Sparkling wine cellars keep asking us for help with binning. Today two people lay full 75 cl bottles into storage bins by hand, all day, and their backs suffer. I want a gantry machine that takes lying bottles from the line on its own conveyor, lifts a whole layer at once and lays it in a bin. The customers are mid-sized houses, so it should be a mid-priced machine, about six a year. Their own fitters will look after it with ordinary tools and parts from the local dealer.

The bottles are 88 mm across, about 300 long and 1.65 kg full. The line's feeder lets them go in rows of four at about 1.37 m above the floor, coming from the right. In a row each neck lies in the punt of the next bottle, 290 mm apart, and neighbouring rows lie head to tail. The bin is 1,300 mm square outside and 1,240 inside, with its floor 150 above its feet, and a fork truck brings it from the front. Layers must nest, each half a bottle over from the one below. It must carry 100 kg of bottles and manage a layer a minute. The vaults leave us 3.8 m of height, and the floor space is 4.2 m wide and 4.5 m deep. There is 400 V three-phase, of which we may take 7 kW, and air at 6 bar. Cellars are damp and floors get hosed.

People and trucks work right beside it, so nobody may be able to reach moving parts while it runs, and an emergency stop must never drop a layer. We have the usual machine builder's shop for machining, welding, sheet metal and paint, and outside we can call on foundries, moulders, gear cutters, platers and the normal component dealers.

# The design

**What one layer is**

The bin settles the layer. I set the rows 90 mm apart, which leaves 2 mm between 88 mm bottles. Thirteen rows take 12 x 90 + 88 = 1,168 mm, and the half-pitch shift of 45 makes 1,213, inside 1,240. Fourteen rows would need 1,303. So a layer is 13 x 4 = 52 bottles, or 86 kg, and the 100 kg rating covers heavier glass.

With 2 mm between bottles no finger can get down beside them, so I lift them from above by suction. Each bottle gets an oblong bellows cup rated at 80 N, against a weight of 16 N. Four cups hang on each of 13 aluminium tubes, 45 square with 6 mm walls. Each tube is its own vacuum gallery, which saves a hose to every cup. Every second bar is turned end for end, so the cups follow the head-to-tail rows. Four ejectors with check valves share the bars.

**Where the bin stands**

At the conveyor's end the bin would need 3.54 m of deck plus 1.3 m, which is over the 4.2 m allowed. I put it in front. Front posts beyond the bin would make every truck drive in between them, so the beams run 1,790 mm past the front posts' axis instead, and the carriage travels 1,750.

That overhang is the portal's load case. I allow 470 kg for the carriage, 240 kg for the hanging head with its guides and 100 kg of bottles, 810 kg in all; the first two are estimates to be weighed. The head hangs nearer the left rail, which takes about 4.5 kN. That rail lies on an inner beam, joined to the outer one by spacers. Over the bin up to 3.6 kN goes through the front spacer, 1,470 ahead of the post. The 160 x 240 x 6 beam has a section modulus of about 307 cm³, so 3.6 kN x 1.47 m gives 17 N/mm², and the deflection there is about 1 mm. S235 yields at 235, so strength isn't in question, and the sag does no harm, as a slack belt ends lowering wherever the layer lands.

**Lifting under a low vault**

A rigid mast is the obvious hoist. With the head down its carrier's top is at 1,016 and the carriage's underside at 2,900, so the mast needs at least 1,884 mm. Raised, it would stand at 2,616 + 1,884 = 4,500, well over 3.8 m. A telescopic mast fits but adds mass and wear surfaces. I hang the head on four flat belts, 40 x 3 mm, wound on four drums on one shaft.

Belts don't stop a head from swaying, so two folding guides at right angles join it to the carriage. Each arm is 1,006 mm between pivots. The bin stands on runners 250 high, which puts its floor at 400 and the first layer at a stroke of about 1,540. On the bare floor the stroke would be 1,790, and each arm would have to drop 1,002 of its 1,006: almost straight. With the runners I keep 1,600 of working stroke.

The hanging 340 kg pulls 3.34 kN. On the full coil, at a radius of 86.5 mm, that is 288 N m. A 3 kW motor through 24:1 gives about 460 N m, and its 40 N m brake holds 960. Each belt breaks at 25 kN; if only two carry, each sees 1.7 kN. Every belt ends in a sprung anchor whose seat drops 8 mm when the belt goes slack, and a switch there ends lowering.

The guides have a price. Nearly folded, their own weight pushes the head sideways by an estimated 0.5 kN, and each guide bears the other's push on a 1 m arm. That bends the 25 mm knee pins with about 500 N m, or 330 N/mm², so they are of 420 stainless, to be ordered quenched and tempered to a yield point of 600, and not 304. Their fatigue at every lift is still to be calculated.

**Travel and row shift**

Four 125 mm polyurethane wheels run on flat stainless rails. Only the right rail guides, by rollers on both flanks with 0.2 mm of play, so the welded gauge of 1,860 needn't be exact. Two toothed belts pull the carriage, one on each side, from one cross shaft. The 1.1 kW motor at 12:1 gives 85 N m, which is 1,300 N at the pulleys; 810 kg at 1 m/s² asks 810 N.

An air cylinder of 32 mm bore slides the cup grid by 45 mm on four short profile rails. Pulling, it gives 415 N. Even the whole 340 kg at 1 m/s² would ask only 340 N. Air alone holds it on its end stops.

**Getting bottles into pattern**

Bottles roll down a 3 degree ramp into pockets in 70 polyethylene slats, carried by two chains. One slat shape does it: every other slat is turned round to stagger the pockets. Six machines need 420 slats a year, too few for a mould, so they are routed from strip. After each layer the conveyor moves 14 pitches, one slat staying empty, so that the stagger matches the cups again. The last row of a layer and the first of the next must then lie the same way, but the feeder's rows alternate: can it repeat one? The buyer has yet to say. The 0.75 kW drive gives 280 N m. With all 32 upper slats full, about 260 kg slides on the runners; at a friction of 0.3 and a radius of 87 mm that is 66 N m, and I allow 100 with the return run.

**Making and building it**

At six a year nothing is tooled. Frames are sawn tube, and the carriage, deck and covers are laser-cut, folded and welded sheet. The hoist and travel shafts, wheels and drums are turned or ground C45. What touches bottles is stainless, plastic or rubber, and most of the rest is painted. Seats that must line up are machined after welding: the hoist bearings' bores and the seats of the shift rails. Gearmotors, bearings, belts, chains, cups and valves are bought.

The base and conveyor come first, then deck, portal and guards. The carriage is built on the ground; its drums go in through 220 mm holes in its faces, which the bearing flanges then close. It is craned on, then come the travel belts, the guides and the head. Cables climb the rear left post, cross to the carriage in a drag chain, and reach the head inside the front guide's arms. For work on belts or brake the head is set down on the conveyor.

**Against the brief**

- 100 kg: met by calculation in belts, hoist, brake and cups. The knee's plastic bushes take 500 N m over 58 mm, about 16 N/mm²; whether acetal bears that, or bronze is needed, must be worked out before their wear is tested.
- A layer a minute: the strokes take about 13 s at full speed. Acceleration, gripping and filling have the rest; to be tested with the feeder.
- Infeed height: met, the ramp's crest is at 1,363 mm, just under the feeder.
- Bin from the front: met, nothing but the fence's gate stands before it. The truck's mast must pass under the beams at 2.8 m.
- Nesting: the shift is half the pitch, 45 mm, but a steady stack isn't shown. The first layer can roll 1,240 - 1,168 = 72 mm apart, and an end row of each later layer lies on one row only. Wedges for the bin have to be designed.
- Fit in the bin: tight, and not shown. The outer bottles have 13.5 mm at the side. The bin's play takes 5, and the guides' push an estimated 4 at the bin's floor and 7 at conveyor height, which travel can't correct. The 1.5 mm left must cover the bin's tolerance and the pins' play; closer bin guides have to be worked out. The upper layers are to be tested.
- Height: met, 3.36 m over the travel motor's terminal box. Installing is tight: the carriage's top is at 3.31 m, which leaves under 0.5 m for craning it on; low lifting gear has still to be chosen.
- Floor: met by the machine, 3.77 x 4.00 m with the door shut, not counting the control cabinet, which stands apart, and the fence. A door over half the left side would reach 0.9 m out as it opens and make the width 4.51 m. So the leaf is only 469 mm wide, beside a broader fixed pane; it reaches out 0.5 m, and the width is then 4.13 m. The price is a clear opening of 0.43 m with the leaf square to the side, or 0.48 m with it folded right back, where it takes 0.14 m of depth behind the machine. The rest of the conveyor is reached from the front, with the machine stopped: the infeed end only with the front low pane taken off, and the far side under the head, up to 1.3 m in, not by arm alone. The fence and its gate have to be fitted into the 0.5 m of depth still free.
- 7 kW: the motors give 4.85 kW at their shafts; the total is estimated at 7 kW, with no reserve, and is to be measured.
- Emergency stop: the brake holds 3.3 times the load and the vacuum stays on. Met on paper, to be tested with a full layer. The row shift is vented and has no brake, so the test must include the grid drifting its 45 mm.
- No reach to moving parts: missed by the machine alone. Panes, an interlocked door and a light curtain guard the conveyor, but the head must pass the curtain to reach the bin. The bin has to be fenced, with a gate lock wired to the machine, and the 100 mm slot over the ramp closed up to the line's feeder. We must deliver both with every machine, at extra cost, and none may be released or run without them. Still to be worked out are the fence's distance from the head, a gate that lets the truck through but opens within the free depth, where a plain leaf as wide as the bin would swing out 1.3 m, and a closure that fits the feeder's end. The model has neither the fence with its gate and lock nor the closure.
- Damp: to be tested. The rolling bearings are sealed, but painted mild steel will need touching up, and the hoist shaft, the carriage's axles, the sprockets and the shift rails are bare steel that must be kept oiled. Against hosing the terminal boxes are IP65; for motors, switches and light curtain a rating has yet to be specified.
- Ordinary upkeep: met for bearings, toothed belts and screws, which are standard sizes. The tools are spanners, hex keys, circlip pliers, a hook spanner, a drift and a bearing puller. The lift belts are sewn to length, and the chains have a special 45 mm pitch and extended pins, so the cellar should keep spares of both and of the sprockets. These don't come from the local dealer: will a set delivered with each machine do for the buyer?
- Price: not costed; to be done before release.

design.py (build123d, millimetres) builds the pieces and their assembly, and ends with product, the parts list, where each made piece names the folder of its shop programs. Its other words: bodies: what moves as one, the first standing still; joins: how the copies of a body hold; joints: a tree, each at 0 in the pose drawn; stops: copies that meet at the end of a range; loops: pins that close a linkage; couples: gears, screws, belts and cables; springs: their two ends; cables: drawn only; order: each copy with the way it comes from, and how far; show: about six seconds of the product at work; stands: false if it is held, hung or bolted down; mounted: what a wall, door or bench holds; yearly: how many are made in a year; spec: the ratings, loads, sizes and flows of such a product; drives: what moves each axis; tools: tool points with their payload. Part 1 of 8:

FILE: design.py
"""Four-post gantry that lifts layers of lying sparkling wine bottles from a pocket conveyor into a bin."""
import math
from collections import namedtuple
from functools import cache

from build123d import *


X, Y, Z = Vector(1, 0, 0), Vector(0, 1, 0), Vector(0, 0, 1)
UP, DOWN = (Align.CENTER, Align.CENTER, Align.MIN), (Align.CENTER, Align.CENTER, Align.MAX)
BOTH = (-1, 1)

# ---- Standard sizes
CLEAR = {5: 5.5, 6: 6.6, 8: 9, 10: 11, 12: 13.5, 16: 17.5}  # ISO 273 medium
LOOSE = {5: 6, 6: 7.5, 8: 10, 10: 12, 12: 14.5, 16: 18.5}  # in sheet, and between weldments
SINK = {6: 13.6}  # countersinks for ISO 10642
KEY = {30: (8, 7, 4, 3.3), 40: (12, 8, 5, 3.3), 50: (14, 9, 5.5, 3.8)}  # DIN 6885 by shaft: width, height, depth in shaft, depth in hub
KEY_L, GEAR_KEY_L = 40, {30: 70, 40: 70, 50: 110}
RIVET_HOLE, RIVET_HEAD, RIVET_L, RIVET_THREAD = 9.1, 10.7, 16, 7  # countersunk blind rivet nut M6, for walls too thin to tap
CIRCLIP = {25: (23.9, 1.3, 1.2), 30: (28.6, 1.6, 1.5), 62: (65, 2.15, 2), 100: (103.5, 3.15, 3)}  # DIN 471 and 472: groove diameter, groove width, ring
PORT, PORT_PITCH = 9.73, 0.907  # G1/8
PANEL_HOLE = 22.3  # IEC 60947-5-1 control devices
LEAD = 1  # lead-in chamfers
SLIP = 0.02  # what comes off a shaft on which H7 hubs slide
WASHER_T, HEAVY_WASHER_T, THIN_NUT_H = 2.5, 6, 6  # M12: ISO 7089, DIN 7349, ISO 4035

# ---- Portal
POST, WALL = 160, 6
LEFT_X, RIGHT_X, FRONT_Y, REAR_Y = -1045, 1260, -960, 1000
FOOT, FOOT_T, ANCHOR_PITCH = 320, 20, 250
CAP_W, CAP_L, CAP_T, CAP_BOLTS = 180, 340, 12, (90, 270)
PAD_W, PAD_T = 130, 20
GUSSET_W, GUSSET_H, GUSSET_T = 85, 240, 10
BEAM_Z, BEAM_H, BEAM_Y = 2800, 240, (-2750, 1200)
BEAM_TOP, POST_TOP = BEAM_Z + BEAM_H, BEAM_Z - PAD_T - CAP_T
RAIL_BEAM_X, RAIL_BEAM_W, BEAM_LID_T = -650, 120, 4
TIE_Y, TIE_Z, TIE_W, TIE_H = (-2430, 1060), 2920, 100, 180
TIE_PLATE, TIE_BOLTS = (220, 204), (165, 140)
TIE_X = (RAIL_BEAM_X + RAIL_BEAM_W / 2, RIGHT_X - POST / 2)
TRAY_X, TRAY_T, TRAY_H = (LEFT_X + POST / 2, RAIL_BEAM_X - RAIL_BEAM_W / 2), 4, 50
TRAY_HOLES = [(-833, -1343), (-833, -1304), (-738, -1343), (-738, -1304), (-892, -1124), (-845, -1124), (-755, -1124)]
COLUMN_X, COLUMN_Y, COLUMN_W, COLUMN_D, COLUMN_WALL = -1242, -1165, 200, 50, 4
COLUMN_FOOT, COLUMN_TAB_X, EDGE_STRIP, EDGE_STRIP_R = (300, 170), (-1090, -1040), 14, 3
POST_SCREWS = ((-980, 1585), (-1000, 2555))  # in spare holes of the two left posts

# ---- Travel
TRAVEL, OVERTRAVEL = 1750, 25  # the bin stands wholly outside the light curtain
CAR_X, GAUGE = 285, 1860
RAIL_X = (CAR_X - GAUGE / 2, CAR_X + GAUGE / 2)
RAIL_W, RAIL_H, RAIL_L, RAIL_Y = 40, 20, TRAVEL + 980, -TRAVEL / 2
RAIL_SCREWS = range(-1320, 1321, 330)
KEEPER_W, KEEPER_H, KEEPER_L, KEEPER_Z = 25, 20, TRAVEL + 700, 3010
STOP_W, STOP_T, BUFFER_D, BUFFER_H, BUFFER_UP, BUFFER_STUD = 46, 25, 80, 80, 75, 35
SHAFT, CROSS_SHAFT = 30, 40
Block = namedtuple("Block", "bore height length width bolts foot body hub ring ring_ends grub grub_l grub_at")
CONVEYOR_BLOCK = Block(SHAFT, 42.9, 165, 48, 121, 17, 28, 41, 39.7, (-15.9, 22.2), 6, 5, 17.5)  # UCP206
TRAVEL_BLOCK = Block(CROSS_SHAFT, 49.2, 184, 54, 137, 18, 35, 48.8, 51.8, (-19, 30.2), 8, 8, 22.2)  # UCP208
SHELF_W, SHELF_T, SHELF_END, SHELF_INBOARD, SHELF_SLOT = 54, 15, 8, 76, 15
JACK_UP, JACK_T, BELT_TAKE_UP, BELT_JACK_L = 9, 12, 25, 65
CROSS_Y, CROSS_Z, CROSS_X = (-2610, 900), BEAM_TOP + SHELF_T + TRAVEL_BLOCK.height, (-845, 1475)
PULLEY_OVERHANG, TRAVEL_GEAR_X = 48, 1110
PULLEY_TEETH, PULLEY_PITCH, PULLEY_OD, PULLEY_W, PULLEY_HUB = 50, 8, 126, 38, 22  # HTD 8M
PULLEY_HUB_D, SPROCKET_HUB_D, HUB_SCREW_AT = 76, 64, 28
TOOTHED_W, TOOTHED_T, BELT_OUT = 30, 3, 55
CLAMP_L, CLAMP_W, CLAMP_T, CLAMP_SCREWS = 130, 72, 8, (46, 96)
TOOTH_PLATE_T, TOOTH_W, TOOTH_DEEP, CLAMP_TEETH = 10, 5, 3.5, 16  # HTD 8M
ROLLER_D, ROLLER_W, ROLLER_STUD, ROLLER_STUD_L, ROLLER_THREAD = 30, 14, 12, 25, 13  # KR30: plain shank in a 12 H7 hole, nut M12 x 1.5
ROLLER_BLOCK_Y, ROLLER_BLOCK_L, ROLLER_BLOCK_T, ROLLER_STEM, ROLLER_PLATE_W = 250, 110, 15, 60, 50
SIDE_PLAY, LIFT_PLAY = 0.2, 4  # of the rollers: on each side of the right rail, and under the welded keeper strips
MOUNT_Z, MOUNT_BOLTS, PACKER, PACKER_L = 3110, 70, 60, 640

# ---- Carriage
CAR_IN, CAR_OUT, CAR_Y = 852, 1027, 480  # half widths between and over the beams, half depth
CAR_Z, NOTCH_Z, CAR_TOP = 2900, 3075, 3310
CAR_T, CAR_R, CAR_FLANGE = 8, 10, 80
CAR_ROOM = CAR_Y - CAR_T
TRUCK_Z, TRUCK_TOP, TRUCK_WINDOW, TRUCK_WINDOW_Y, TRUCK_WINDOW_Z = 2920, 3290, (110, 50), 180, 2995
MOUNT_X = (CAR_X - CAR_OUT, CAR_X + CAR_OUT + PACKER)
BELT_X = (MOUNT_X[0] - BELT_OUT, MOUNT_X[1] + BELT_OUT)
WHEEL_D, WHEEL_CORE, WHEEL_W, WHEEL_Y = 125, 105, 40, 380
WHEEL_Z = BEAM_TOP + RAIL_H + WHEEL_D / 2
BALL_OD, BALL_W, BALL_SPLIT, BALL_SHOULDER = 62, 23.8, 42, 55  # bearing 3206
BALL_SEAT, AXLE_TAP_DEEP = BALL_OD - 0.02, 36  # M7 seat
BRIDGE_W, BRIDGE_H, BRIDGE_WALL, BRIDGE_Z, STOOL_W, STOOL_H, STOOL_L, STOOL_HOLE = 100, 50, 6, 3030, 120, 80, 140, 50
CHAIN_ARM, DRAG_X = (300, 80, 6), -890
HANGER, HANGER_WALL, HANGER_X, HANGER_Y, HANGER_LID, HANGER_BOLTS = 60, 4, 528, -450, 8, 28  # the head's carrier rises behind the hangers
HANGER_BOLT_Y = -432
HANGER_FOOT_H, HANGER_FOOT_Y, HANGER_MITRE = 50, -640, 25
APRON_W, APRON_H, APRON_LIP, APRON_CORNER, APRON_T, APRON_Y, APRON_Z = 1110, 220, 110, 48, 3, -550, 2535
APRON_SCREW_Y = (-620, -580)

# ---- Hoist
LIFT = 1600
HOIST_X, HOIST_Z, HOIST_SHAFT = 742, 3097, 50
FLANGE_D, FLANGE_T, FLANGE_PCD, FLANGE_BOLTS, FLANGE_OPENING = 335, 15, 300, 6, 220
HUB_D, HUB_H, HUB_SPIGOT, HUB_THROAT = 135, 45, 120, 90
SPHERICAL_BORE, SPHERICAL_OD, SPHERICAL_W, SPHERICAL_SPLIT, END_FLOAT = 55, 100, 31, 84, 0.5  # the outer rings slide in H7 seats
ADAPTER_L, ADAPTER_TAPER, ADAPTER_NUT_D, ADAPTER_NUT_H, TAB_WASHER_T = 45, 12, 75, 11, 1.5  # sleeve H311, nut KM11, washer MB11
SHAFT_END, SHAFT_END_TAP = CAR_Y + FLANGE_T + HUB_H, 12
DRUM_D, DRUM_RIM, DRUM_W, DRUM_BORE, LANE = 140, 190, 52, HOIST_SHAFT + 0.05, 42
DRUM_POCKET, DRUM_POCKET_DEEP, LOOP_PIN, LOOP_PIN_R, BELT_EYE_W = 40, 22, 10, 61, 34
IDLER_D, IDLER_RIM, IDLER_X, IDLER_Z = 107, 120, (-402, 508), 3207
BOSS_D, BOSS_L = 50, 75
LANE_Y, FLAT_BELT_W, FLAT_BELT_T = (370, 315), 40, 3  # lanes of the left and the right belts
DEAD_COIL_D = DRUM_D + 6 * FLAT_BELT_T  # two dead turns over the belt's tail
COIL_D = round(math.sqrt(DEAD_COIL_D ** 2 + 4 * LIFT * FLAT_BELT_T / math.pi))  # with the head raised
DROP_X = tuple(x - IDLER_D / 2 - FLAT_BELT_T / 2 for x in IDLER_X)
HOIST_GEAR_Y, HOIST_GEAR_TILT = 270, 60
TORQUE_T, TORQUE_W, TORQUE_LUG_T, TORQUE_LUG_R = 12, 44, 24, 30
TORQUE_BUSH_D, TORQUE_SLEEVE_D, TORQUE_GAP = 40, 22, 3  # rubber bush on which a gearbox floats
Gearmotor = namedtuple("Gearmotor", "centres width radius length bore lug box")  # box: the angle of the terminal box
HOIST_GEAR = Gearmotor(170, 140, 110, 380, HOIST_SHAFT, 220, 90)
TRAVEL_GEAR = Gearmotor(130, 90, 80, 300, CROSS_SHAFT, TIE_Y[1] - CROSS_Y[1], 0)
CONVEYOR_GEAR = Gearmotor(110, 90, 80, 300, SHAFT, 90, 0)
GEAR_WALL, GEAR_COLLAR = 12, 12

# ---- Folding guides and dock
ARM_W, ARM_H, ARM_WALL, ARM_REACH, ARM_CRANK, ARM_TAIL, ARM_END = 50, 80, 3, 1000, 107, 40, 965
KNEE_T, KNEE_R, KNEE_ROOT, ARM_OFFSET = 6, 36, 840, 80
SLEEVE_HOLE, SLEEVE_D, SLEEVE_L = 40, 39.9, 76.5
KNEE_STOP_D, KNEE_STOP_L, KNEE_STOP_OUT, HEEL_R = 30, 90, 90, 26
PIN, PIN_PLAY, PIN_HEAD, PIN_HEAD_T, PIN_TAIL = 25, 0.05, 34, 5, 6
BUSH_OD, BUSH_L, BUSH_FLANGE, BUSH_FLANGE_T = 28, 21.5, 35, 1.5
LUG_H, LUG_W, LUG_R, LUG_T = 100, 76, 28, 10
LUG_TIE_W, LUG_TIE_H = 60, 15
PIVOT_GRIP, KNEE_GRIP = ARM_OFFSET + 2 * LUG_T + 0.5, 2 * ARM_OFFSET
GUIDE_PIVOTS = ((-390, -235, BRIDGE_Z - LUG_H), (280, -60, BRIDGE_Z - STOOL_H - LUG_H))
DOCK_X, DOCK_Y, DOCK_TUBE, DOCK_WALL, DOCK_H = -190, -60, 76, 4, 300
DOCK_COLLAR, DOCK_NECK, DOCK_TIP, DOCK_STEPS = 85, 55, 40, (20, 60, 140, 152)
SOCKET_D, SOCKET_H, SOCKET_BORE, SOCKET_CONE, SOCKET_SCREWS = 170, 35, 42, 12.5, 104
SOCKET_SPIGOT, SOCKET_SPIGOT_H = STOOL_HOLE - 0.5, 5  # bears the guides' side push in the stool
RAISED_Z, LIMIT_Z = 2970, 2988  # the pin covers one switch from 8 under its top place, the other from 10 over it

# ---- Head
BARS, BAR_PITCH, BAR, BAR_WALL, BAR_L, BAR_TOP = 13, 90, 45, 6, 1076, 2150
BAR_X = [(k - BARS // 2) * BAR_PITCH for k in range(BARS)]
END_BLOCK_T, END_SPIGOT, TIE_ROD_L = 12, 6, 1128
BOTTLE_PITCH, STAGGER = 290, 65  # each neck lies in the punt ahead; neighbouring files lie head to tail
CUP_Y = [(k - 1.5) * BOTTLE_PITCH - STAGGER for k in range(4)]
CUP_H, CUP_STRAIGHT, CUP_TOP, CUP_FOLD, CUP_LIP, CUP_FOLDS, CUP_PLATE, CUP_WALL = 100, 15, 26.8, 35, 38.5, 4, 10, 2.5
CUP_SCREWS, CUP_PORT = 45, 4.8
YOKE_Y, YOKE_W, YOKE_H, YOKE_L = 350, 50, 30, 1126
YOKE_TOP = BAR_TOP + YOKE_H
RAIL_SEAT_X, RAIL_SEAT_DEEP, RAIL_SEAT_R = 240, 3, 12
SHIFT = 45
SLIDE_X, SLIDE_L, SLIDE_W, SLIDE_H, SLIDE_PITCH, SLIDE_SINK = 375, 200, 20, 17.5, 60, 8.5  # profile rail 20
SLIDER_H, SLIDER_W, SLIDER_L, SLIDER_HOLES = 30, 44, 77.5, (36, 32)
SLIDE_Z, BLOCK_PAD, BLOCK_PAD_T = YOKE_TOP - RAIL_SEAT_DEEP, (60, 50), 6
CARRIER_Y, CARRIER_IN, CARRIER_LEG, CARRIER_OUT = 410, 265, 467, 490
CARRIER_Z, WINDOW_Z, SHOULDER_Z, SADDLE_Z, CARRIER_TOP = 2183, 2287, 2480, 2536, 2616
CARRIER_T, CHEEK_T, CHEEK_R, CHEEK_Z, CHEEK_WINDOW = 4, 5, 6, SLIDE_Z + SLIDER_H + BLOCK_PAD_T, (260, 90)
CARRIER_ROOM = CARRIER_Y - CARRIER_T
VALVE_DECK_Z, VALVE_DECK_T, VALVE_DECK_END, HOSE_SLOT = 2340, 6, 200, (470, 110)
CYLINDER_X, CYLINDER_Z, CYLINDER_E, CYLINDER_L, CYLINDER_SCREWS, CYLINDER_COLLAR, CYLINDER_CAP = 35, 2258, 47, 139, 32.5, 30, 28  # ISO 15552, bore 32
CYLINDER_PLATE_W, CYLINDER_PLATE_T, PUSH_ROD, PUSH_ROD_L, ROD_OUT, ROD_THREAD = 70, 8, 20, 154, 26, 22
TOMMY_HOLE, COUPLER_D, COUPLER_L, COUPLER_STUD = 6, 32, 50, 20
PUSH_X = CYLINDER_X - ROD_OUT - COUPLER_L - PUSH_ROD_L
MANIFOLD, MANIFOLD_AT, GALLERY_Y, MANIFOLD_PORTS = (130, 50, 30), (120, 150), -8, (-35, 0, 35)
GALLERY_L, PORT_DEEP, MANIFOLD_INLET, MANIFOLD_INLET_X = 110, 9, 7, 17.5
MANIFOLD_SCREWS, EAR_T = [(-55, 14), (55, 14)], 10
ANCHOR, ANCHOR_SLOT_DEEP, ANCHOR_PIN_Z, CONTACT = (30, 60, 42), 30, 30, 8
ANCHOR_SCREW_L, LEVELLING = 130, 14  # each belt can be let out or taken in by so much
SPRING_OD, SPRING_WIRE, SPRING_COILS, SPRING_FREE, SPRING_L = 30, 3.2, 6, 58, 44
SPRING_SLEEVE, SPRING_SLEEVE_WALL, SPRING_SEAT_D, SPRING_SEAT_T = 20, 1.5, 68, 4
ANCHOR_TUBE, ANCHOR_TUBE_L, BELT_SENSOR_IN = 16, CONTACT + CHEEK_T + SPRING_L, 27
VALVE_AT, RESERVOIR_Y, DECK_HOLE, CYLINDER_HOSE_Y, REED_HOLE = (110, -250), 135, 25, -279, (105, -385)

# ---- Conveyor and deck
DECK_Z, DECK_T, DECK_X, DECK_Y, DECK_LIP = 1300, 3, (-1220, 2320), (-698, 800), 65
DECK_ENDS = (200, 55)
LINK, TEETH, RUN_SLATS = 45, 12, 32
CHAIN_TAKE_UP, CHAIN_JACK_L = 85, 120  # with the play in the blocks' own slots, enough to take two slats out
CHAIN_R = LINK / 2 / math.sin(math.pi / TEETH)
DRIVE_X, CONVEYOR_Z = -830, 1231
TAIL_X = DRIVE_X + 2 * LINK * RUN_SLATS
CHAIN_W, CHAIN_GAP, CHAIN_H, CHAIN_ROLLER, CHAIN_PIN, CHAIN_PIN_OUT = 24, 14, 18, 16, 8, 15
SPROCKET_T, SPROCKET_L = 12, 46
SLAT_L, SLAT_W, SLAT_T, SLAT_PIN_Z, SLAT_HOLE, SLAT_HOLE_DEEP = 1199, 87, 25, 8, 8.2, 15
CHAIN_Y = (SLAT_L + CHAIN_W) / 2 + 0.5  # with the chains' float on the sprockets, 3 mm for the slats to grow when warm
POCKET_L, POCKET_W, POCKET_BEVEL, POCKET_HEEL, POCKET_R = 230, 66, 4, 78, 7  # the bottle's heel lies so far from its cup
SIDE_Y, SIDE_T, SIDE_R, SIDE_FLANGE, SIDE_X, SHAFT_SLOT = 632, 4, 5, 58, (-1020, 2305), 40
CONVEYOR_BEARING_Y, CONVEYOR_SHAFT_Y = SIDE_Y + SIDE_T + SHELF_W / 2, 685
CONVEYOR_GEAR_Y, CONVEYOR_GEAR_TILT = SIDE_Y + SIDE_T + SHELF_W + TORQUE_T + TORQUE_GAP, 30
COUNTER_X = DRIVE_X + round(CHAIN_R)  # beside the bare teeth of the rear drive sprocket
RUNG_X, RUNG_TOP = (-600, 0, 600, 1200, 1800), 1269
STRIP_W, STRIP_H, STRIP_WALL, STRIP_RAMP, STRIP_L, STRIP_Y = 30, 40, 2, 45, 2610, (-435, -145, 145, 435)
GUIDE_X, GUIDE_Y, GUIDE_W, GUIDE_H = (630, DECK_X[1]), 646, 42, 44
RAMP_X, RAMP_NOSE_Z, RAMP_SLOPE, RAMP_T = (1940, 2314), 1338, 3, 6
BASE, BASE_WALL, BASE_TOP, SILL_Z = 60, 4, 1086, 130
LEG_PITCH, LEG_FOOT_W, LEG_FOOT_Y, LEG_FOOT_T, LEG_ANCHOR = 1160, 170, (-40, 95), 10, (61, 70)
LEG_X = [DECK_X[0] + BASE / 2 + k * LEG_PITCH for k in range(4)]
LEG_Y = (DECK_Y[0] + BASE / 2, DECK_Y[1] - BASE / 2)
BAY_X, BAY_SCREWS, END_SCREW_Z = [x + LEG_PITCH / 2 for x in LEG_X[:3]], (-470, 470), (220, 950)
PANEL_T, PANEL_Z, PANEL_TOP, PANEL_SCREW_Z = 2, 90, 1280, 1258
PANEL_FACE = DECK_Y[0] - PANEL_T
PANEL_SPANS, SEAM_X, SEAM_W = ((DECK_X[0], -146), (-134, 1184), (1186, DECK_X[1])), -140, 85
PANEL_SCREW_X = (-1130, -632, SEAM_X, 93, 1107, 1263, 2180)
MOTOR_GAP_X, MOTOR_GAP_Z, CABLE_HOLE_AT, CABLE_HOLE = (-825, -570), (1070, 1268), (-840, 700), 60
DECK_SCREW_Y, DECK_SCREW_X = 668, (1150, 1750)
COVER_X, COVER_Y, COVER_H, COVER_LIP, COVER_FOOT, COVER_SCREW_X = (-1110, -732), (-650, 750), (86, 60), 18, 32, (-990, -775)
COVER_SCREW_OUT = DECK_SCREW_Y + COVER_Y[0]
SKIRT, SKIRT_BAR, SKIRT_SCREW_DOWN, SKIRT_SCREW_Y = (26, 1390, 2), (16, 4), 16, (-645, -215, 215, 645)
FRAME_X, FRAME_Y, FRAME_Z, FRAME_FOLD, FLARE, FRAME_T = 600, 640, 1305, 1570, 60, 3
FRAME_LEFT_Z, FRAME_RIGHT_Z, FRAME_NOTCH, FRAME_NOTCH_Z = 1345, 1535, 62, 1452
FRAME_BAND, FRAME_BAND_T, FRAME_FOOT, FRAME_FOOT_X, FRAME_FOOT_SCREWS = 40, 5, (90, 42, 46), 565, 52
FRAME_EAR, FRAME_EAR_Z = (12, 44), (1400, 1500)

# ---- Bin stand, for a fork-lift bin 1300 square outside and 1240 inside, with its floor 150 over its feet
BIN, BIN_PLAY, BIN_X = 1300, 5, -SHIFT / 2  # centred between the plain and the shifted layers
RUNNER_W, RUNNER_H, RUNNER_FOOT, RUNNER_FOOT_Y = 120, 240, (260, 100), 500  # the first layer lands at a hoist stroke of 1540
STAND_TOP, BIN_GUIDE_H, BIN_FLARE = LEG_FOOT_T + RUNNER_H, 100, (200, 60)

# ---- Guards
GUARD, GUARD_WALL, GUARD_Z, GUARD_TOP = 40, 3, 1340, 2600
PANE_T, PANE_GAP, PANE_HOLE = 5, 8, 14
CLIP_W, CLIP_REACH, CLIP_T, CLIP_SPREAD, DISC_D, DISC_T = 44, 30, 8, (0.25, 0.29), 40, 16
WING_T, WING_X, WING_SCREW_X, WING_SCREW_Z, WING_NOTCH = 3, (-1235, -970), -1000, (200, 600, 1000, 1420, 1800, 2200), (-1056, 2515)
LEFT_GUARD_X = WING_X[0] + GUARD / 2
LEFT_GUARD_Y = (FRONT_Y + POST / 2 + WING_T, REAR_Y - POST / 2 - WING_T)
LEFT_GUARD_MID = 400  # behind it is the door, narrow enough to open within the floor space
DOOR_GAP, HINGE_T, HINGE_W, HINGE_H, HINGE_Z, CATCH_SCREWS = 4, 6, 36, 80, (1560, 2380), 140
STANDOFF_D, STANDOFF_L, STANDOFF_Z = 25, 25, (1500, 2440)
REAR_GUARD_X, REAR_GUARD_MID = (LEFT_X + POST / 2 + STANDOFF_L, RIGHT_X - POST / 2 - STANDOFF_L), 152
LOW_GUARD_X, LOW_GUARD_Y, LOW_GUARD_Z, LOW_GUARD_TOP = (1280, 1320, 2230), (-DECK_SCREW_Y, 772), 1355, 2105
RETURN_X, GUARD_FOOT_L, GUARD_FOOT_T, GUARD_FOOT_SCREWS = 1195, 140, 6, 112
GUARD_FOOT_X = (LOW_GUARD_X[0] + GUARD / 2, LOW_GUARD_X[2])
GUARD_EYE_IN, GUARD_EYE_W, GUARD_EYE_REACH = 56, 32, 18
INFEED_TOP = 1460  # a slot of 100 over the ramp, which the line's feeder closes
GUARD_STRIP_H, GUARD_STRIP_IN = LOW_GUARD_Z - DECK_Z - GUARD_FOOT_T, 12  # it stands behind the screws in the guard's feet
CLOSURE_TOP, CLOSURE_GAP, CLOSURE_FLANGE_Z = GUARD_Z - 4, 3, 1240  # the sheets between base, posts and guards
FILLER_W, FILLER_SCREW_AT, FILLER_SCREW_Z = 260, 230, (200, 800, 1400, 2000)
FILLER_Y = [y + s * (PANEL_T + CLOSURE_GAP) for s, y in zip(BOTH, DECK_Y)]
INFEED_FILLER_W, INFEED_FILLER_H = LOW_GUARD_Y[1] - GUARD / 2 - GUIDE_Y - CLOSURE_GAP, INFEED_TOP - DECK_Z - CLOSURE_GAP

# ---- Controls and sensors
CONTROL_AT, CONTROL_PLATE, STOP_BUTTON_AT, KEY_SWITCH_AT = (-993, 1134), (102, 156, 3), (-1003, 1108), (-975, 1178)
DOOR_STOP_AT, INFEED_STOP_AT, STOP_PLATE_D = (100, 1200), (2100, 950), 60
STATION, STATION_H, STATION_BASE_H, STATION_WALL, STATION_SCREWS = 68, 53, 27, 2.5, [(-20, -27), (20, 27)]
STATION_ASIDE, STATION_Z = 30, 1400
SENSOR_RAIL_X, SENSOR_RAIL_H, SENSOR_RAIL_D, SENSOR_RAIL_T, SENSOR_HOLES = (303, 1090), 62, 20, 3, range(325, 1076, 50)
EYE_X, EYE_PLATES, EYE_PLATE_T, EYE_SCREW_Z, EYE_PLUG_Z = (700, 950), ((45, 66), (75, 80)), 5, (17, 53), 35
EYE_ROD, EYE_ROD_Z, HOLDER, HOLDER_ROD, HOLDER_BORE = 14, (1195, 1360), (70, 25, 33), 17, 14.2
SENSOR_BAR_H, SENSOR_BAR_T = 25, 8
EYE_Y = PANEL_FACE - SENSOR_RAIL_T - SENSOR_BAR_T - HOLDER_ROD
SLOT_AT, SLOT = (632, 1188), (60, 70)
PROXIMITY, SENSOR_LUG_W, SENSOR_LUG_REACH, SENSOR_LUG_T = 18, 40, 45, 8  # M18 x 1
BIN_LUG_REACH, SWITCH_REACH, PLUG_END, PLUG_L, FITTING_L = 30, 40, 51, 12, 19
BARREL, BARREL_L, BARREL_PLUG, SENSING_GAP = 12, 65, 28, 2  # M12 x 1
BELT_SENSOR_REACH, DOCK_SWITCH_REACH = CHEEK_T + SPRING_L - SENSING_GAP, (STOOL_W - DOCK_TIP) / 2 - SENSING_GAP
COUNTER_REACH = SIDE_Y + SIDE_T - CHAIN_Y - SPROCKET_T / 2 - SENSING_GAP
CURTAIN, CURTAIN_Z, CURTAIN_X = 26, (205, 2755), (-1108, 1205)  # ISO 13855: the lowest beam is under 300
CURTAIN_SCREW_Z = (CURTAIN_Z[0] + 12, CURTAIN_Z[1] - 12)
GRIP_Y, GRIP_Z, CORD_R, CORD_D, CORD_PITCH, CORD_TURNS = -1015, 1600, 11, 7, 13, 36
INTERLOCK_Z, INTERLOCK_SCREWS = 1985, 120
Unit = namedtuple("Unit", "length width height")  # a bought box with a fixing ear at each end
BASE_BOX, AIR_UNIT, CARRIAGE_BOX, HEAD_BOX, VALVE = Unit(400, 240, 130), Unit(190, 70, 80), Unit(300, 120, 75), Unit(460, 90, 125), Unit(110, 24, 38)
RESERVOIR, EXHAUST_VALVE, EAR_OUT = Unit(440, 116, 122), Unit(110, 40, 70), 12
BASE_BOX_Z, AIR_UNIT_Z, CARRIAGE_BOX_Z, HEAD_BOX_Y = 800, 400, 3200, -352
EARTH_ASIDE, EARTH_WIRE_L, EARTH_LUG_L = 45, 100, 20
POST_EARTH_Z, CAR_EARTH_AT = BASE_BOX_Z - BASE_BOX.length / 2 - EARTH_WIRE_L, (CARRIAGE_BOX.length / 2 + EARTH_WIRE_L, CARRIAGE_BOX_Z - EARTH_ASIDE)


# ======== Helpers

def at(x=0, y=0, z=0, up=Z, along=None):
    """A place whose z points up and whose x points along."""
    return Location(Plane((x, y, z), along if along is not None else Y if abs(up.X) > 0.9 else X, up))


def slant(degrees):
    """The direction that dips so far from +x."""
    return Vector(math.cos(math.radians(degrees)), 0, -math.sin(math.radians(degrees)))


def grid(dx, dy):
    return [(i * dx / 2, j * dy / 2) for i in BOTH for j in BOTH]


def ears(unit):
    return [s * (unit.length / 2 + EAR_OUT) for s in BOTH]


def drill(points, into, d, depth, sink=0):
    """Holes in the part that is being built; those for rivet nuts are countersunk."""
    sink = RIVET_HEAD if d == RIVET_HOLE else sink
    with Locations(*[at(*p, up=-into) for p in points]):
        if sink:
            CounterSinkHole(d / 2, sink / 2, depth, 90)
        else:
            Cylinder(d / 2, depth, align=DOWN, mode=Mode.SUBTRACT)


def pierce(points, d):
    """Round holes in the sketch that is being drawn."""
    with Locations(*points):
        Circle(d / 2, mode=Mode.SUBTRACT)


def window(xs, ys, radius=0, mode=Mode.SUBTRACT):
    """A rectangle between two x and two y in the sketch that is being drawn."""
    with Locations((sum(xs) / 2, sum(ys) / 2)):
        if radius:
            RectangleRounded(abs(xs[1] - xs[0]), abs(ys[1] - ys[0]), radius, mode=mode)
        else:
            Rectangle(abs(xs[1] - xs[0]), abs(ys[1] - ys[0]), mode=mode)


def outline(*points):
    """A sketch through corner points, given either way round."""
    turn = sum(a[0] * b[1] - a[1] * b[0] for a, b in zip(points, points[1:] + points[:1]))
    with BuildSketch(mode=Mode.PRIVATE) as sketch:
        Polygon(*(points if turn > 0 else points[::-1]), align=None)
    return sketch.sketch


def hollow(w, h, wall, radius=None):
    """The section of a rectangular tube; cold-formed corners have a radius of two walls."""
    radius = 2 * wall if radius is None else radius
    with BuildSketch(mode=Mode.PRIVATE) as section:
        window((-w / 2, w / 2), (-h / 2, h / 2), radius, Mode.ADD)
        window((wall - w / 2, w / 2 - wall), (wall - h / 2, h / 2 - wall), max(radius - wall, 0))
    return section.sketch


def folded(points, t, radius):
    """The section of a bent sheet. One face runs through the points, and the metal lies to the left of it."""
    face = [Vector(p) for p in points]
    ways = [(b - a).normalized() for a, b in zip(face, face[1:])]
    lefts = [Vector(-w.Y, w.X) for w in ways]
    back = [p + (a + b) * (t / (1 + a.dot(b))) for p, a, b in zip(face, lefts[:1] + lefts, lefts + lefts[-1:])]
    with BuildSketch(mode=Mode.PRIVATE) as section:
        add(outline(*[(p.X, p.Y) for p in face + back[::-1]]))
        for k in range(1, len(face) - 1):
            outer, inner = (face[k], back[k]) if ways[k - 1].cross(ways[k]).Z > 0 else (back[k], face[k])
            fillet(section.vertices().sort_by_distance(inner)[0], radius)
            fillet(section.vertices().sort_by_distance(outer)[0], radius + t)
    return section.sketch


def lobes(first, r1, second, r2):
    """Two circles and the tangents between them."""
    a, b = Vector(first), Vector(second)
    lean = math.degrees(math.acos((r1 - r2) / (b - a).length))
    m, n = [(b - a).normalized().rotate(Axis.Z, s * lean) for s in BOTH]
    with BuildSketch(mode=Mode.PRIVATE) as sketch:
        with BuildLine():
            Line(a + m * r1, b + m * r2)
            ThreePointArc(b + m * r2, b + (b - a).normalized() * r2, b + n * r2)
            Line(b + n * r2, a + n * r1)
            ThreePointArc(a + n * r1, a + (a - b).normalized() * r1, a + m * r1)
        make_face()
    return sketch.sketch


def keyed_bore(d):
    """A bore with its DIN 6885 keyway toward +x."""
    with BuildSketch(mode=Mode.PRIVATE) as bore:
        Circle(d / 2)
        window((0, d / 2 + KEY[d][3]), (-KEY[d][0] / 2, KEY[d][0] / 2), mode=Mode.ADD)
    return bore.sketch


def plate(w, h, t, holes=(), d=0, radius=3):
    """A flat rectangle about its middle, with holes of one size."""
    with BuildPart() as part:
        with BuildSketch():
            window((-w / 2, w / 2), (-h / 2, h / 2), radius, Mode.ADD)
            if holes:
                pierce(holes, d)
        extrude(amount=t)
    return part.part


def lug(width, reach, tip, t, d):
    """A lug that stands on y = 0, with its hole in the round tip."""
    with BuildPart() as part:
        with BuildSketch():
            add(outline((-width / 2, 0), (width / 2, 0), (tip, reach), (-tip, reach)))
            with Locations((0, reach)):
                Circle(tip)
            pierce([(0, reach)], d)
        extrude(amount=t)
    return part.part


def tube(plane, w, h, wall, length, *drillings):
    """A length of rectangular tube about its middle; each drilling is (points, direction, diameter)."""
    with BuildPart() as part:
        extrude(plane * hollow(w, h, wall), length / 2, both=True)
        for points, into, d in drillings:
            drill(points, into, d, wall)
    return part.part


def turned(*profile):
    """A piece revolved about z from (radius, z) corners."""
    with BuildPart() as part:
        revolve(Plane.XZ * outline(*profile), Axis.Z)
    return part.part


def ring(inner, outer, low, high):
    return turned((inner / 2, low), (outer / 2, low), (outer / 2, high), (inner / 2, high))


def keyed_shaft(d, ends, keys, tap=0):
    """A ground shaft along x, with DIN 6885 keyways on top; keys gives their lengths by place."""
    with BuildPart() as shaft:
        with BuildSketch(Plane.YZ.offset(ends[0])):
            Circle((d - SLIP) / 2)
        extrude(amount=ends[1] - ends[0])
        chamfer(shaft.edges().filter_by(GeomType.CIRCLE), 0.3)
        with BuildSketch(Plane.XY.offset(d / 2 - KEY[d][2])):
            for x, length in keys.items():
                with Locations((x, 0)):
                    SlotOverall(length, KEY[d][0])
        extrude(amount=KEY[d][1], mode=Mode.SUBTRACT)
        if tap:
            drill([(ends[0], 0, 0)], X, tap, AXLE_TAP_DEEP)
            drill([(ends[1], 0, 0)], -X, tap, AXLE_TAP_DEEP)
    return shaft.part


# ======== Portal

def post(*drillings):
    with BuildPart() as part:
        extrude(Plane.XY.offset(FOOT_T) * hollow(POST, POST, WALL), POST_TOP - FOOT_T)
        for points, into, d in drillings:
            drill(points, into, d, WALL)
    return part.part


@cache
def make_front_left_post():
    return post(([(CURTAIN_X[0] - LEFT_X, -POST / 2, z) for z in CURTAIN_SCREW_Z], Y, 6),
                ([(WING_SCREW_X - LEFT_X, POST / 2, z) for z in WING_SCREW_Z], -Y, 6),
                ([(POST / 2, GRIP_Y - FRONT_Y, GRIP_Z)], -X, 6),
                ([(x - LEFT_X, -POST / 2, z) for x, z in POST_SCREWS[:1]], Y, 6))


@cache
def make_front_right_post():
    return post(([(CURTAIN_X[1] - RIGHT_X, -POST / 2, z) for z in CURTAIN_SCREW_Z], Y, 6),
                ([(STATION_ASIDE + u, -POST / 2, STATION_Z + v) for u, v in STATION_SCREWS], Y, 4),
                ([(POST / 2, FILLER_Y[0] - FILLER_SCREW_AT - FRONT_Y, z) for z in FILLER_SCREW_Z], -X, 6))


@cache
def make_rear_left_post():
    boxes = [BASE_BOX_Z + e for e in ears(BASE_BOX)] + [AIR_UNIT_Z + e for e in ears(AIR_UNIT)]
    return post(([(WING_SCREW_X - LEFT_X, -POST / 2, z) for z in WING_SCREW_Z], Y, 6),
                ([(POST / 2, 0, z) for z in STANDOFF_Z], -X, 6),
                ([(0, POST / 2, z) for z in boxes] + [(EARTH_ASIDE, POST / 2, POST_EARTH_Z)], -Y, 6),
                ([(-POST / 2, STATION_ASIDE - u, STATION_Z + v) for u, v in STATION_SCREWS], X, 4),
                ([(x - LEFT_X, -POST / 2, z) for x, z in POST_SCREWS[1:]], Y, 6))


@cache
def make_rear_right_post():
    return post(([(-POST / 2, 0, z) for z in STANDOFF_Z], X, 6),
                ([(POST / 2, FILLER_Y[1] + FILLER_SCREW_AT - REAR_Y, z) for z in FILLER_SCREW_Z], -X, 6))


@cache
def make_foot_plate():  # four M16 anchors and a drain
    return plate(FOOT, FOOT, FOOT_T, grid(ANCHOR_PITCH, ANCHOR_PITCH) + [(0, 0)], 20, 15)


@cache
def make_post_cap():
    return plate(CAP_W, CAP_L, CAP_T, grid(*CAP_BOLTS), LOOSE[16], 6)


@cache
def make_beam_pad():
    return plate(PAD_W, CAP_L, PAD_T, grid(*CAP_BOLTS), 16, 6)


@cache
def make_gusset():
    with BuildPart() as gusset:
        extrude(outline((0, 0), (GUSSET_W, 0), (GUSSET_W, -15), (15, -GUSSET_H), (0, -GUSSET_H)), GUSSET_T)
    return gusset.part


def beam(width, taps):
    with BuildPart() as part:
        extrude(Plane.ZX.offset(BEAM_Y[0]) * hollow(BEAM_H, width, WALL), BEAM_Y[1] - BEAM_Y[0])
        drill([(x, y, BEAM_H / 2) for x, y in taps], -Z, 6, WALL)
    return part.part


@cache
def make_left_beam():
    return beam(POST, [(x - LEFT_X, COLUMN_Y) for x in COLUMN_TAB_X])


@cache
def make_right_beam():
    return beam(POST, [(RAIL_X[1] - RIGHT_X, RAIL_Y + y) for y in RAIL_SCREWS])


@cache
def make_inner_beam():
    return beam(RAIL_BEAM_W, [(RAIL_X[0] - RAIL_BEAM_X, RAIL_Y + y) for y in RAIL_SCREWS])


@cache
def make_beam_end_plate():  # with a vent
    return plate(POST - WALL, BEAM_H - WALL, BEAM_LID_T, [(0, 20 - BEAM_H / 2)], 8, 9)


@cache
def make_inner_beam_end_plate():  # with a vent
    return plate(RAIL_BEAM_W - WALL, BEAM_H - WALL, BEAM_LID_T, [(0, 20 - BEAM_H / 2)], 8, 9)


@cache
def make_beam_spacer():
    return tube(Plane.YZ, TIE_W, TIE_H, WALL, TRAY_X[1] - TRAY_X[0], ([(0, 0, -TIE_H / 2)], Z, 9))


@cache
def make_cable_tray():
    half, middle = (TRAY_X[1] - TRAY_X[0]) / 2, sum(TRAY_X) / 2
    with BuildPart() as tray:
        section = folded([(-half, TRAY_H), (-half, 0), (half, 0), (half, TRAY_H)], TRAY_T, TRAY_T)
        extrude(Plane.XZ.offset(TIE_W / 2 - TIE_Y[1]) * section, TIE_Y[1] - TIE_Y[0] - TIE_W)
        drill([(x - middle, y, 0) for x, y in TRAY_HOLES], Z, CLEAR[8], TRAY_T)
    return tray.part


@cache
def make_cross_tie():
    return tube(Plane.YZ, TIE_W, TIE_H, WALL, TIE_X[1] - TIE_X[0] - 2 * (PAD_T + CAP_T), ([(0, 0, -TIE_H / 2)], Z, 9))


@cache
def make_tie_plate():
    return plate(*TIE_PLATE, CAP_T, grid(*TIE_BOLTS), LOOSE[16], 6)


@cache
def make_tie_pad():
    return plate(*TIE_PLATE, PAD_T, grid(*TIE_BOLTS), 16, 6)


@cache
def make_yellow_column():
    return tube(Plane.XY, COLUMN_W, COLUMN_D, COLUMN_WALL, BEAM_TOP - LEG_FOOT_T)


@cache
def make_column_foot():
    holes = grid(COLUMN_FOOT[0] - 50, COLUMN_FOOT[1] - 60) + [(0, COLUMN_D)]
    return plate(*COLUMN_FOOT, LEG_FOOT_T, holes, LOOSE[12], 10)


@cache
def make_column_top_plate():
    with BuildPart() as top:
        with BuildSketch():
            window((-COLUMN_W / 2, COLUMN_TAB_X[1] - COLUMN_X + 20), (-COLUMN_D / 2, COLUMN_D / 2), 2 * COLUMN_WALL, Mode.ADD)
            pierce([(x - COLUMN_X, 0) for x in COLUMN_TAB_X], LOOSE[6])
        extrude(amount=CAR_T)
    return top.part


@cache
def make_edge_strip():
    with BuildPart() as strip:
        with BuildSketch():
            RectangleRounded(EDGE_STRIP, 30, EDGE_STRIP_R)
        extrude(amount=BEAM_Z - 100)
    return strip.part


# ======== Travel drive

@cache
def make_running_rail():  # it is lined up on its welded beam, whose tapped holes are then spotted through it
    with BuildPart() as rail:
        Box(RAIL_W, RAIL_L, RAIL_H, align=UP)
        drill([(0, y, RAIL_H) for y in RAIL_SCREWS], -Z, LOOSE[6], RAIL_H, SINK[6])
    return rail.part


@cache
def make_keeper_strip():
    with BuildPart() as strip:
        Box(KEEPER_W, KEEPER_L, KEEPER_H)
    return strip.part


@cache
def make_buffer_stop():
    return lug(STOP_W, BUFFER_UP, BUFFER_D / 2, STOP_T, 12)


def shelf(block, inboard=0, take_up=0):
    """The seat of a pillow block: tapped, or slotted so that the block can be pushed toward +x."""
    end = block.length / 2 + SHELF_END
    with BuildPart() as part:
        with BuildSketch():
            window((-end, end + take_up), (-SHELF_W / 2, SHELF_W / 2 + inboard), 2, Mode.ADD)
            with Locations(*[((s * block.bolts + take_up) / 2, 0) for s in BOTH]):
                if take_up:
                    SlotCenterToCenter(take_up, SHELF_SLOT, mode=Mode.SUBTRACT)
                else:
                    Circle(6, mode=Mode.SUBTRACT)
        extrude(amount=SHELF_T / 2, both=True)
    return part.part


@cache
def make_bearing_shelf():
    return shelf(CONVEYOR_BLOCK)


@cache
def make_tail_shelf():
    return shelf(CONVEYOR_BLOCK, take_up=CHAIN_TAKE_UP)


@cache
def make_travel_shelf():
    return shelf(TRAVEL_BLOCK, SHELF_INBOARD)


@cache
def make_return_shelf():
    return shelf(TRAVEL_BLOCK, SHELF_INBOARD, BELT_TAKE_UP)


@cache
def make_jack_lug():
    return lug(40, SHELF_T + JACK_UP, 20, JACK_T, 12)


PULLEY_KEYS = {x + s * PULLEY_W / 2: KEY_L for s, x in zip(BOTH, BELT_X)}
TRAVEL_KEY_X = TRAVEL_GEAR_X - TRAVEL_GEAR.width / 2
TRAVEL_KEYS = {**PULLEY_KEYS, TRAVEL_KEY_X: GEAR_KEY_L[CROSS_SHAFT]}


@cache
def make_travel_shaft():
    return keyed_shaft(CROSS_SHAFT, CROSS_X, TRAVEL_KEYS)


@cache
def make_return_shaft():
    return keyed_shaft(CROSS_SHAFT, CROSS_X, PULLEY_KEYS)


@cache
def make_travel_torque_arm():
    return lug(TIE_W - 4 * WALL, CROSS_Z - TIE_Z - TIE_H / 2, TORQUE_W / 2, TORQUE_T, 12)


CLAMP_Z = CROSS_Z + PULLEY_OD / 2
BRACKET_TOP = CLAMP_Z - TOOTH_PLATE_T
TOOTH_Y = [(k - (CLAMP_TEETH - 1) / 2) * PULLEY_PITCH for k in range(CLAMP_TEETH)]


@cache
def make_belt_bracket():
    with BuildPart() as bracket:
        extrude(Plane.XZ * folded([(BELT_OUT + CLAMP_W / 2, 0), (0, 0), (0, MOUNT_Z - BRACKET_TOP - 30)], CLAMP_T, CAR_R), CLAMP_L / 2, both=True)
        drill([(BELT_OUT + x, y, 0) for x, y in grid(*CLAMP_SCREWS)], -Z, 8, CLAMP_T)
        drill([(0, s * MOUNT_BOLTS / 2, MOUNT_Z - BRACKET_TOP) for s in BOTH], X, LOOSE[8], CLAMP_T)
    return bracket.part


@cache
def make_belt_tooth_plate():  # takes eight HTD 8M teeth of each end of the belt
    with BuildPart() as toothed:
        Box(CLAMP_W, CLAMP_L, TOOTH_PLATE_T, align=DOWN)
        drill([(x, y, 0) for x, y in grid(*CLAMP_SCREWS)], -Z, CLEAR[8], TOOTH_PLATE_T)
        with BuildSketch(Plane.YZ):
            with Locations(*[(y, 0) for y in TOOTH_Y]):
                SlotOverall(2 * TOOTH_DEEP, TOOTH_W, rotation=90)
        extrude(amount=CLAMP_W, both=True, mode=Mode.SUBTRACT)
    return toothed.part


@cache
def make_belt_clamp_plate():
    return plate(CLAMP_W, CLAMP_L, CAR_T, grid(*CLAMP_SCREWS), CLEAR[8])


ANTI_LIFT_Z = KEEPER_Z - KEEPER_H / 2 - ROLLER_D / 2 - LIFT_PLAY - MOUNT_Z
STEM_END = ANTI_LIFT_Z - 22
SIDE_ROLLER_X = [s * (RAIL_W / 2 + SIDE_PLAY + ROLLER_D / 2) for s in BOTH]


@cache
def make_roller_bracket():  # holds a roller under the keeper strip; the travel switches see the end of its stem
    with BuildPart() as bracket:
        with BuildSketch() as face:
            Rectangle(ROLLER_BLOCK_L, 40)
            window((-ROLLER_STEM / 2, ROLLER_STEM / 2), (STEM_END, 0), mode=Mode.ADD)
            fillet(face.vertices(), 4)
            pierce([(s * MOUNT_BOLTS / 2, 0) for s in BOTH], LOOSE[8])
            pierce([(0, ANTI_LIFT_Z)], ROLLER_STUD)
        extrude(amount=ROLLER_BLOCK_T)
    return bracket.part


@cache
def make_side_roller_plate():  # spans the right truck; only this side is guided, by the two flanks of its rail
    with BuildPart() as bridge:
        with BuildSketch():
            window(WHEEL_AXLE_ENDS, (-ROLLER_PLATE_W / 2, ROLLER_PLATE_W / 2), mode=Mode.ADD)
            pierce([(x, 0) for x in SIDE_ROLLER_X], ROLLER_STUD)
        extrude(amount=ROLLER_BLOCK_T)
    return bridge.part


# ======== Carriage

MOUNT_HOLES = [y + s * MOUNT_BOLTS / 2 for y in (-ROLLER_BLOCK_Y, 0, ROLLER_BLOCK_Y) for s in BOTH]
HANGER_BOLT_X = [i * HANGER_X + j * HANGER_BOLTS / 2 for i in BOTH for j in BOTH]
FLANGE_HOLES = [(p.position.X, p.position.Y) for p in PolarLocations(FLANGE_PCD / 2, FLANGE_BOLTS, 90)]


def carriage_face(inward, hanger_bolts):
    """A cross member: a deep channel, notched round both beams, whose flanges point inward along y."""
    section = [(inward * CAR_FLANGE, CAR_TOP - CAR_Z), (0, CAR_TOP - CAR_Z), (0, 0), (inward * CAR_FLANGE, 0)][::inward]
    with BuildPart() as face:
        extrude(Plane.YZ * folded(section, CAR_T, CAR_R), CAR_OUT, both=True)
        with BuildSketch(Plane.XZ):
            for s in BOTH:
                window((s * CAR_IN, s * (CAR_OUT + 20)), (-20, NOTCH_Z - CAR_Z), 4, Mode.ADD)
        extrude(amount=CAR_FLANGE, both=True, mode=Mode.SUBTRACT)
        drill([(HOIST_X - CAR_X, 0, HOIST_Z - CAR_Z)], Y * inward, FLANGE_OPENING, CAR_T)  # the drums go in here
        drill([(HOIST_X - CAR_X + x, 0, HOIST_Z - CAR_Z + z) for x, z in FLANGE_HOLES], Y * inward, LOOSE[12], CAR_T)
        drill([(x - CAR_X, 0, IDLER_Z - CAR_Z) for x in IDLER_X], Y * inward, CLEAR[16], CAR_T)
        if hanger_bolts:
            drill([(x - CAR_X, CAR_Y + HANGER_BOLT_Y, 0) for x in hanger_bolts], Z, LOOSE[8], CAR_T)
    return face.part


@cache
def make_carriage_front():
    return carriage_face(1, HANGER_BOLT_X)


@cache
def make_carriage_rear():
    return carriage_face(-1, [])


def truck_web(taps):
    with BuildPart() as web:
        extrude(Plane.XZ * folded([(-CAR_FLANGE, 0), (0, 0), (0, TRUCK_TOP - CAR_T - TRUCK_Z)], CAR_T, CAR_R), CAR_ROOM, both=True)
        with BuildSketch(Plane.YZ):
            with Locations(*[(s * TRUCK_WINDOW_Y, TRUCK_WINDOW_Z - TRUCK_Z) for s in BOTH]):
                RectangleRounded(*TRUCK_WINDOW, 5)
            for s in BOTH:  # room for the hangers' bolts
                window((s * (CAR_Y - CAR_FLANGE), s * CAR_Y), (-20, 60), 5, Mode.ADD)
        extrude(amount=-CAR_FLANGE, mode=Mode.SUBTRACT)
        drill([(0, s * WHEEL_Y, WHEEL_Z - TRUCK_Z) for s in BOTH], -X, CLEAR[16], CAR_T)
        if taps:
            drill([(0, y, z - TRUCK_Z) for y, z in taps], -X, 6, CAR_T)
    return web.part


@cache
def make_left_truck_web():
    return truck_web([(y, CARRIAGE_BOX_Z) for y in ears(CARRIAGE_BOX)] + [(-CAR_EARTH_AT[0], CAR_EARTH_AT[1])])


@cache
def make_right_truck_web():
    return truck_web([])


def truck_hood(taps):
    wide = CAR_OUT - CAR_IN
    with BuildPart() as hood:
        extrude(Plane.XZ * folded([(wide, NOTCH_Z - TRUCK_Z), (wide, TRUCK_TOP - TRUCK_Z), (-CAR_T, TRUCK_TOP - TRUCK_Z)], CAR_T, CAR_R), CAR_ROOM, both=True)
        drill([(wide, s * WHEEL_Y, WHEEL_Z - TRUCK_Z) for s in BOTH], -X, CLEAR[16], CAR_T)
        if taps:
            drill([(wide, y, MOUNT_Z - TRUCK_Z) for y in taps], -X, 8, CAR_T)
    return hood.part


@cache
def make_left_truck_hood():
    return truck_hood(MOUNT_HOLES)


@cache
def make_right_truck_hood():
    return truck_hood([])


@cache
def make_outrigger_tube():  # carries the rollers past the wider right beam
    return tube(Plane.XZ, PACKER, PACKER, CAR_T, PACKER_L, ([(PACKER / 2, y, 0) for y in MOUNT_HOLES], -X, 8))


@cache
def make_bridge_tube():
    return tube(Plane.XZ, BRIDGE_W, BRIDGE_H, BRIDGE_WALL, 2 * CAR_ROOM, ([(0, 200, -BRIDGE_H / 2)], Z, 5))
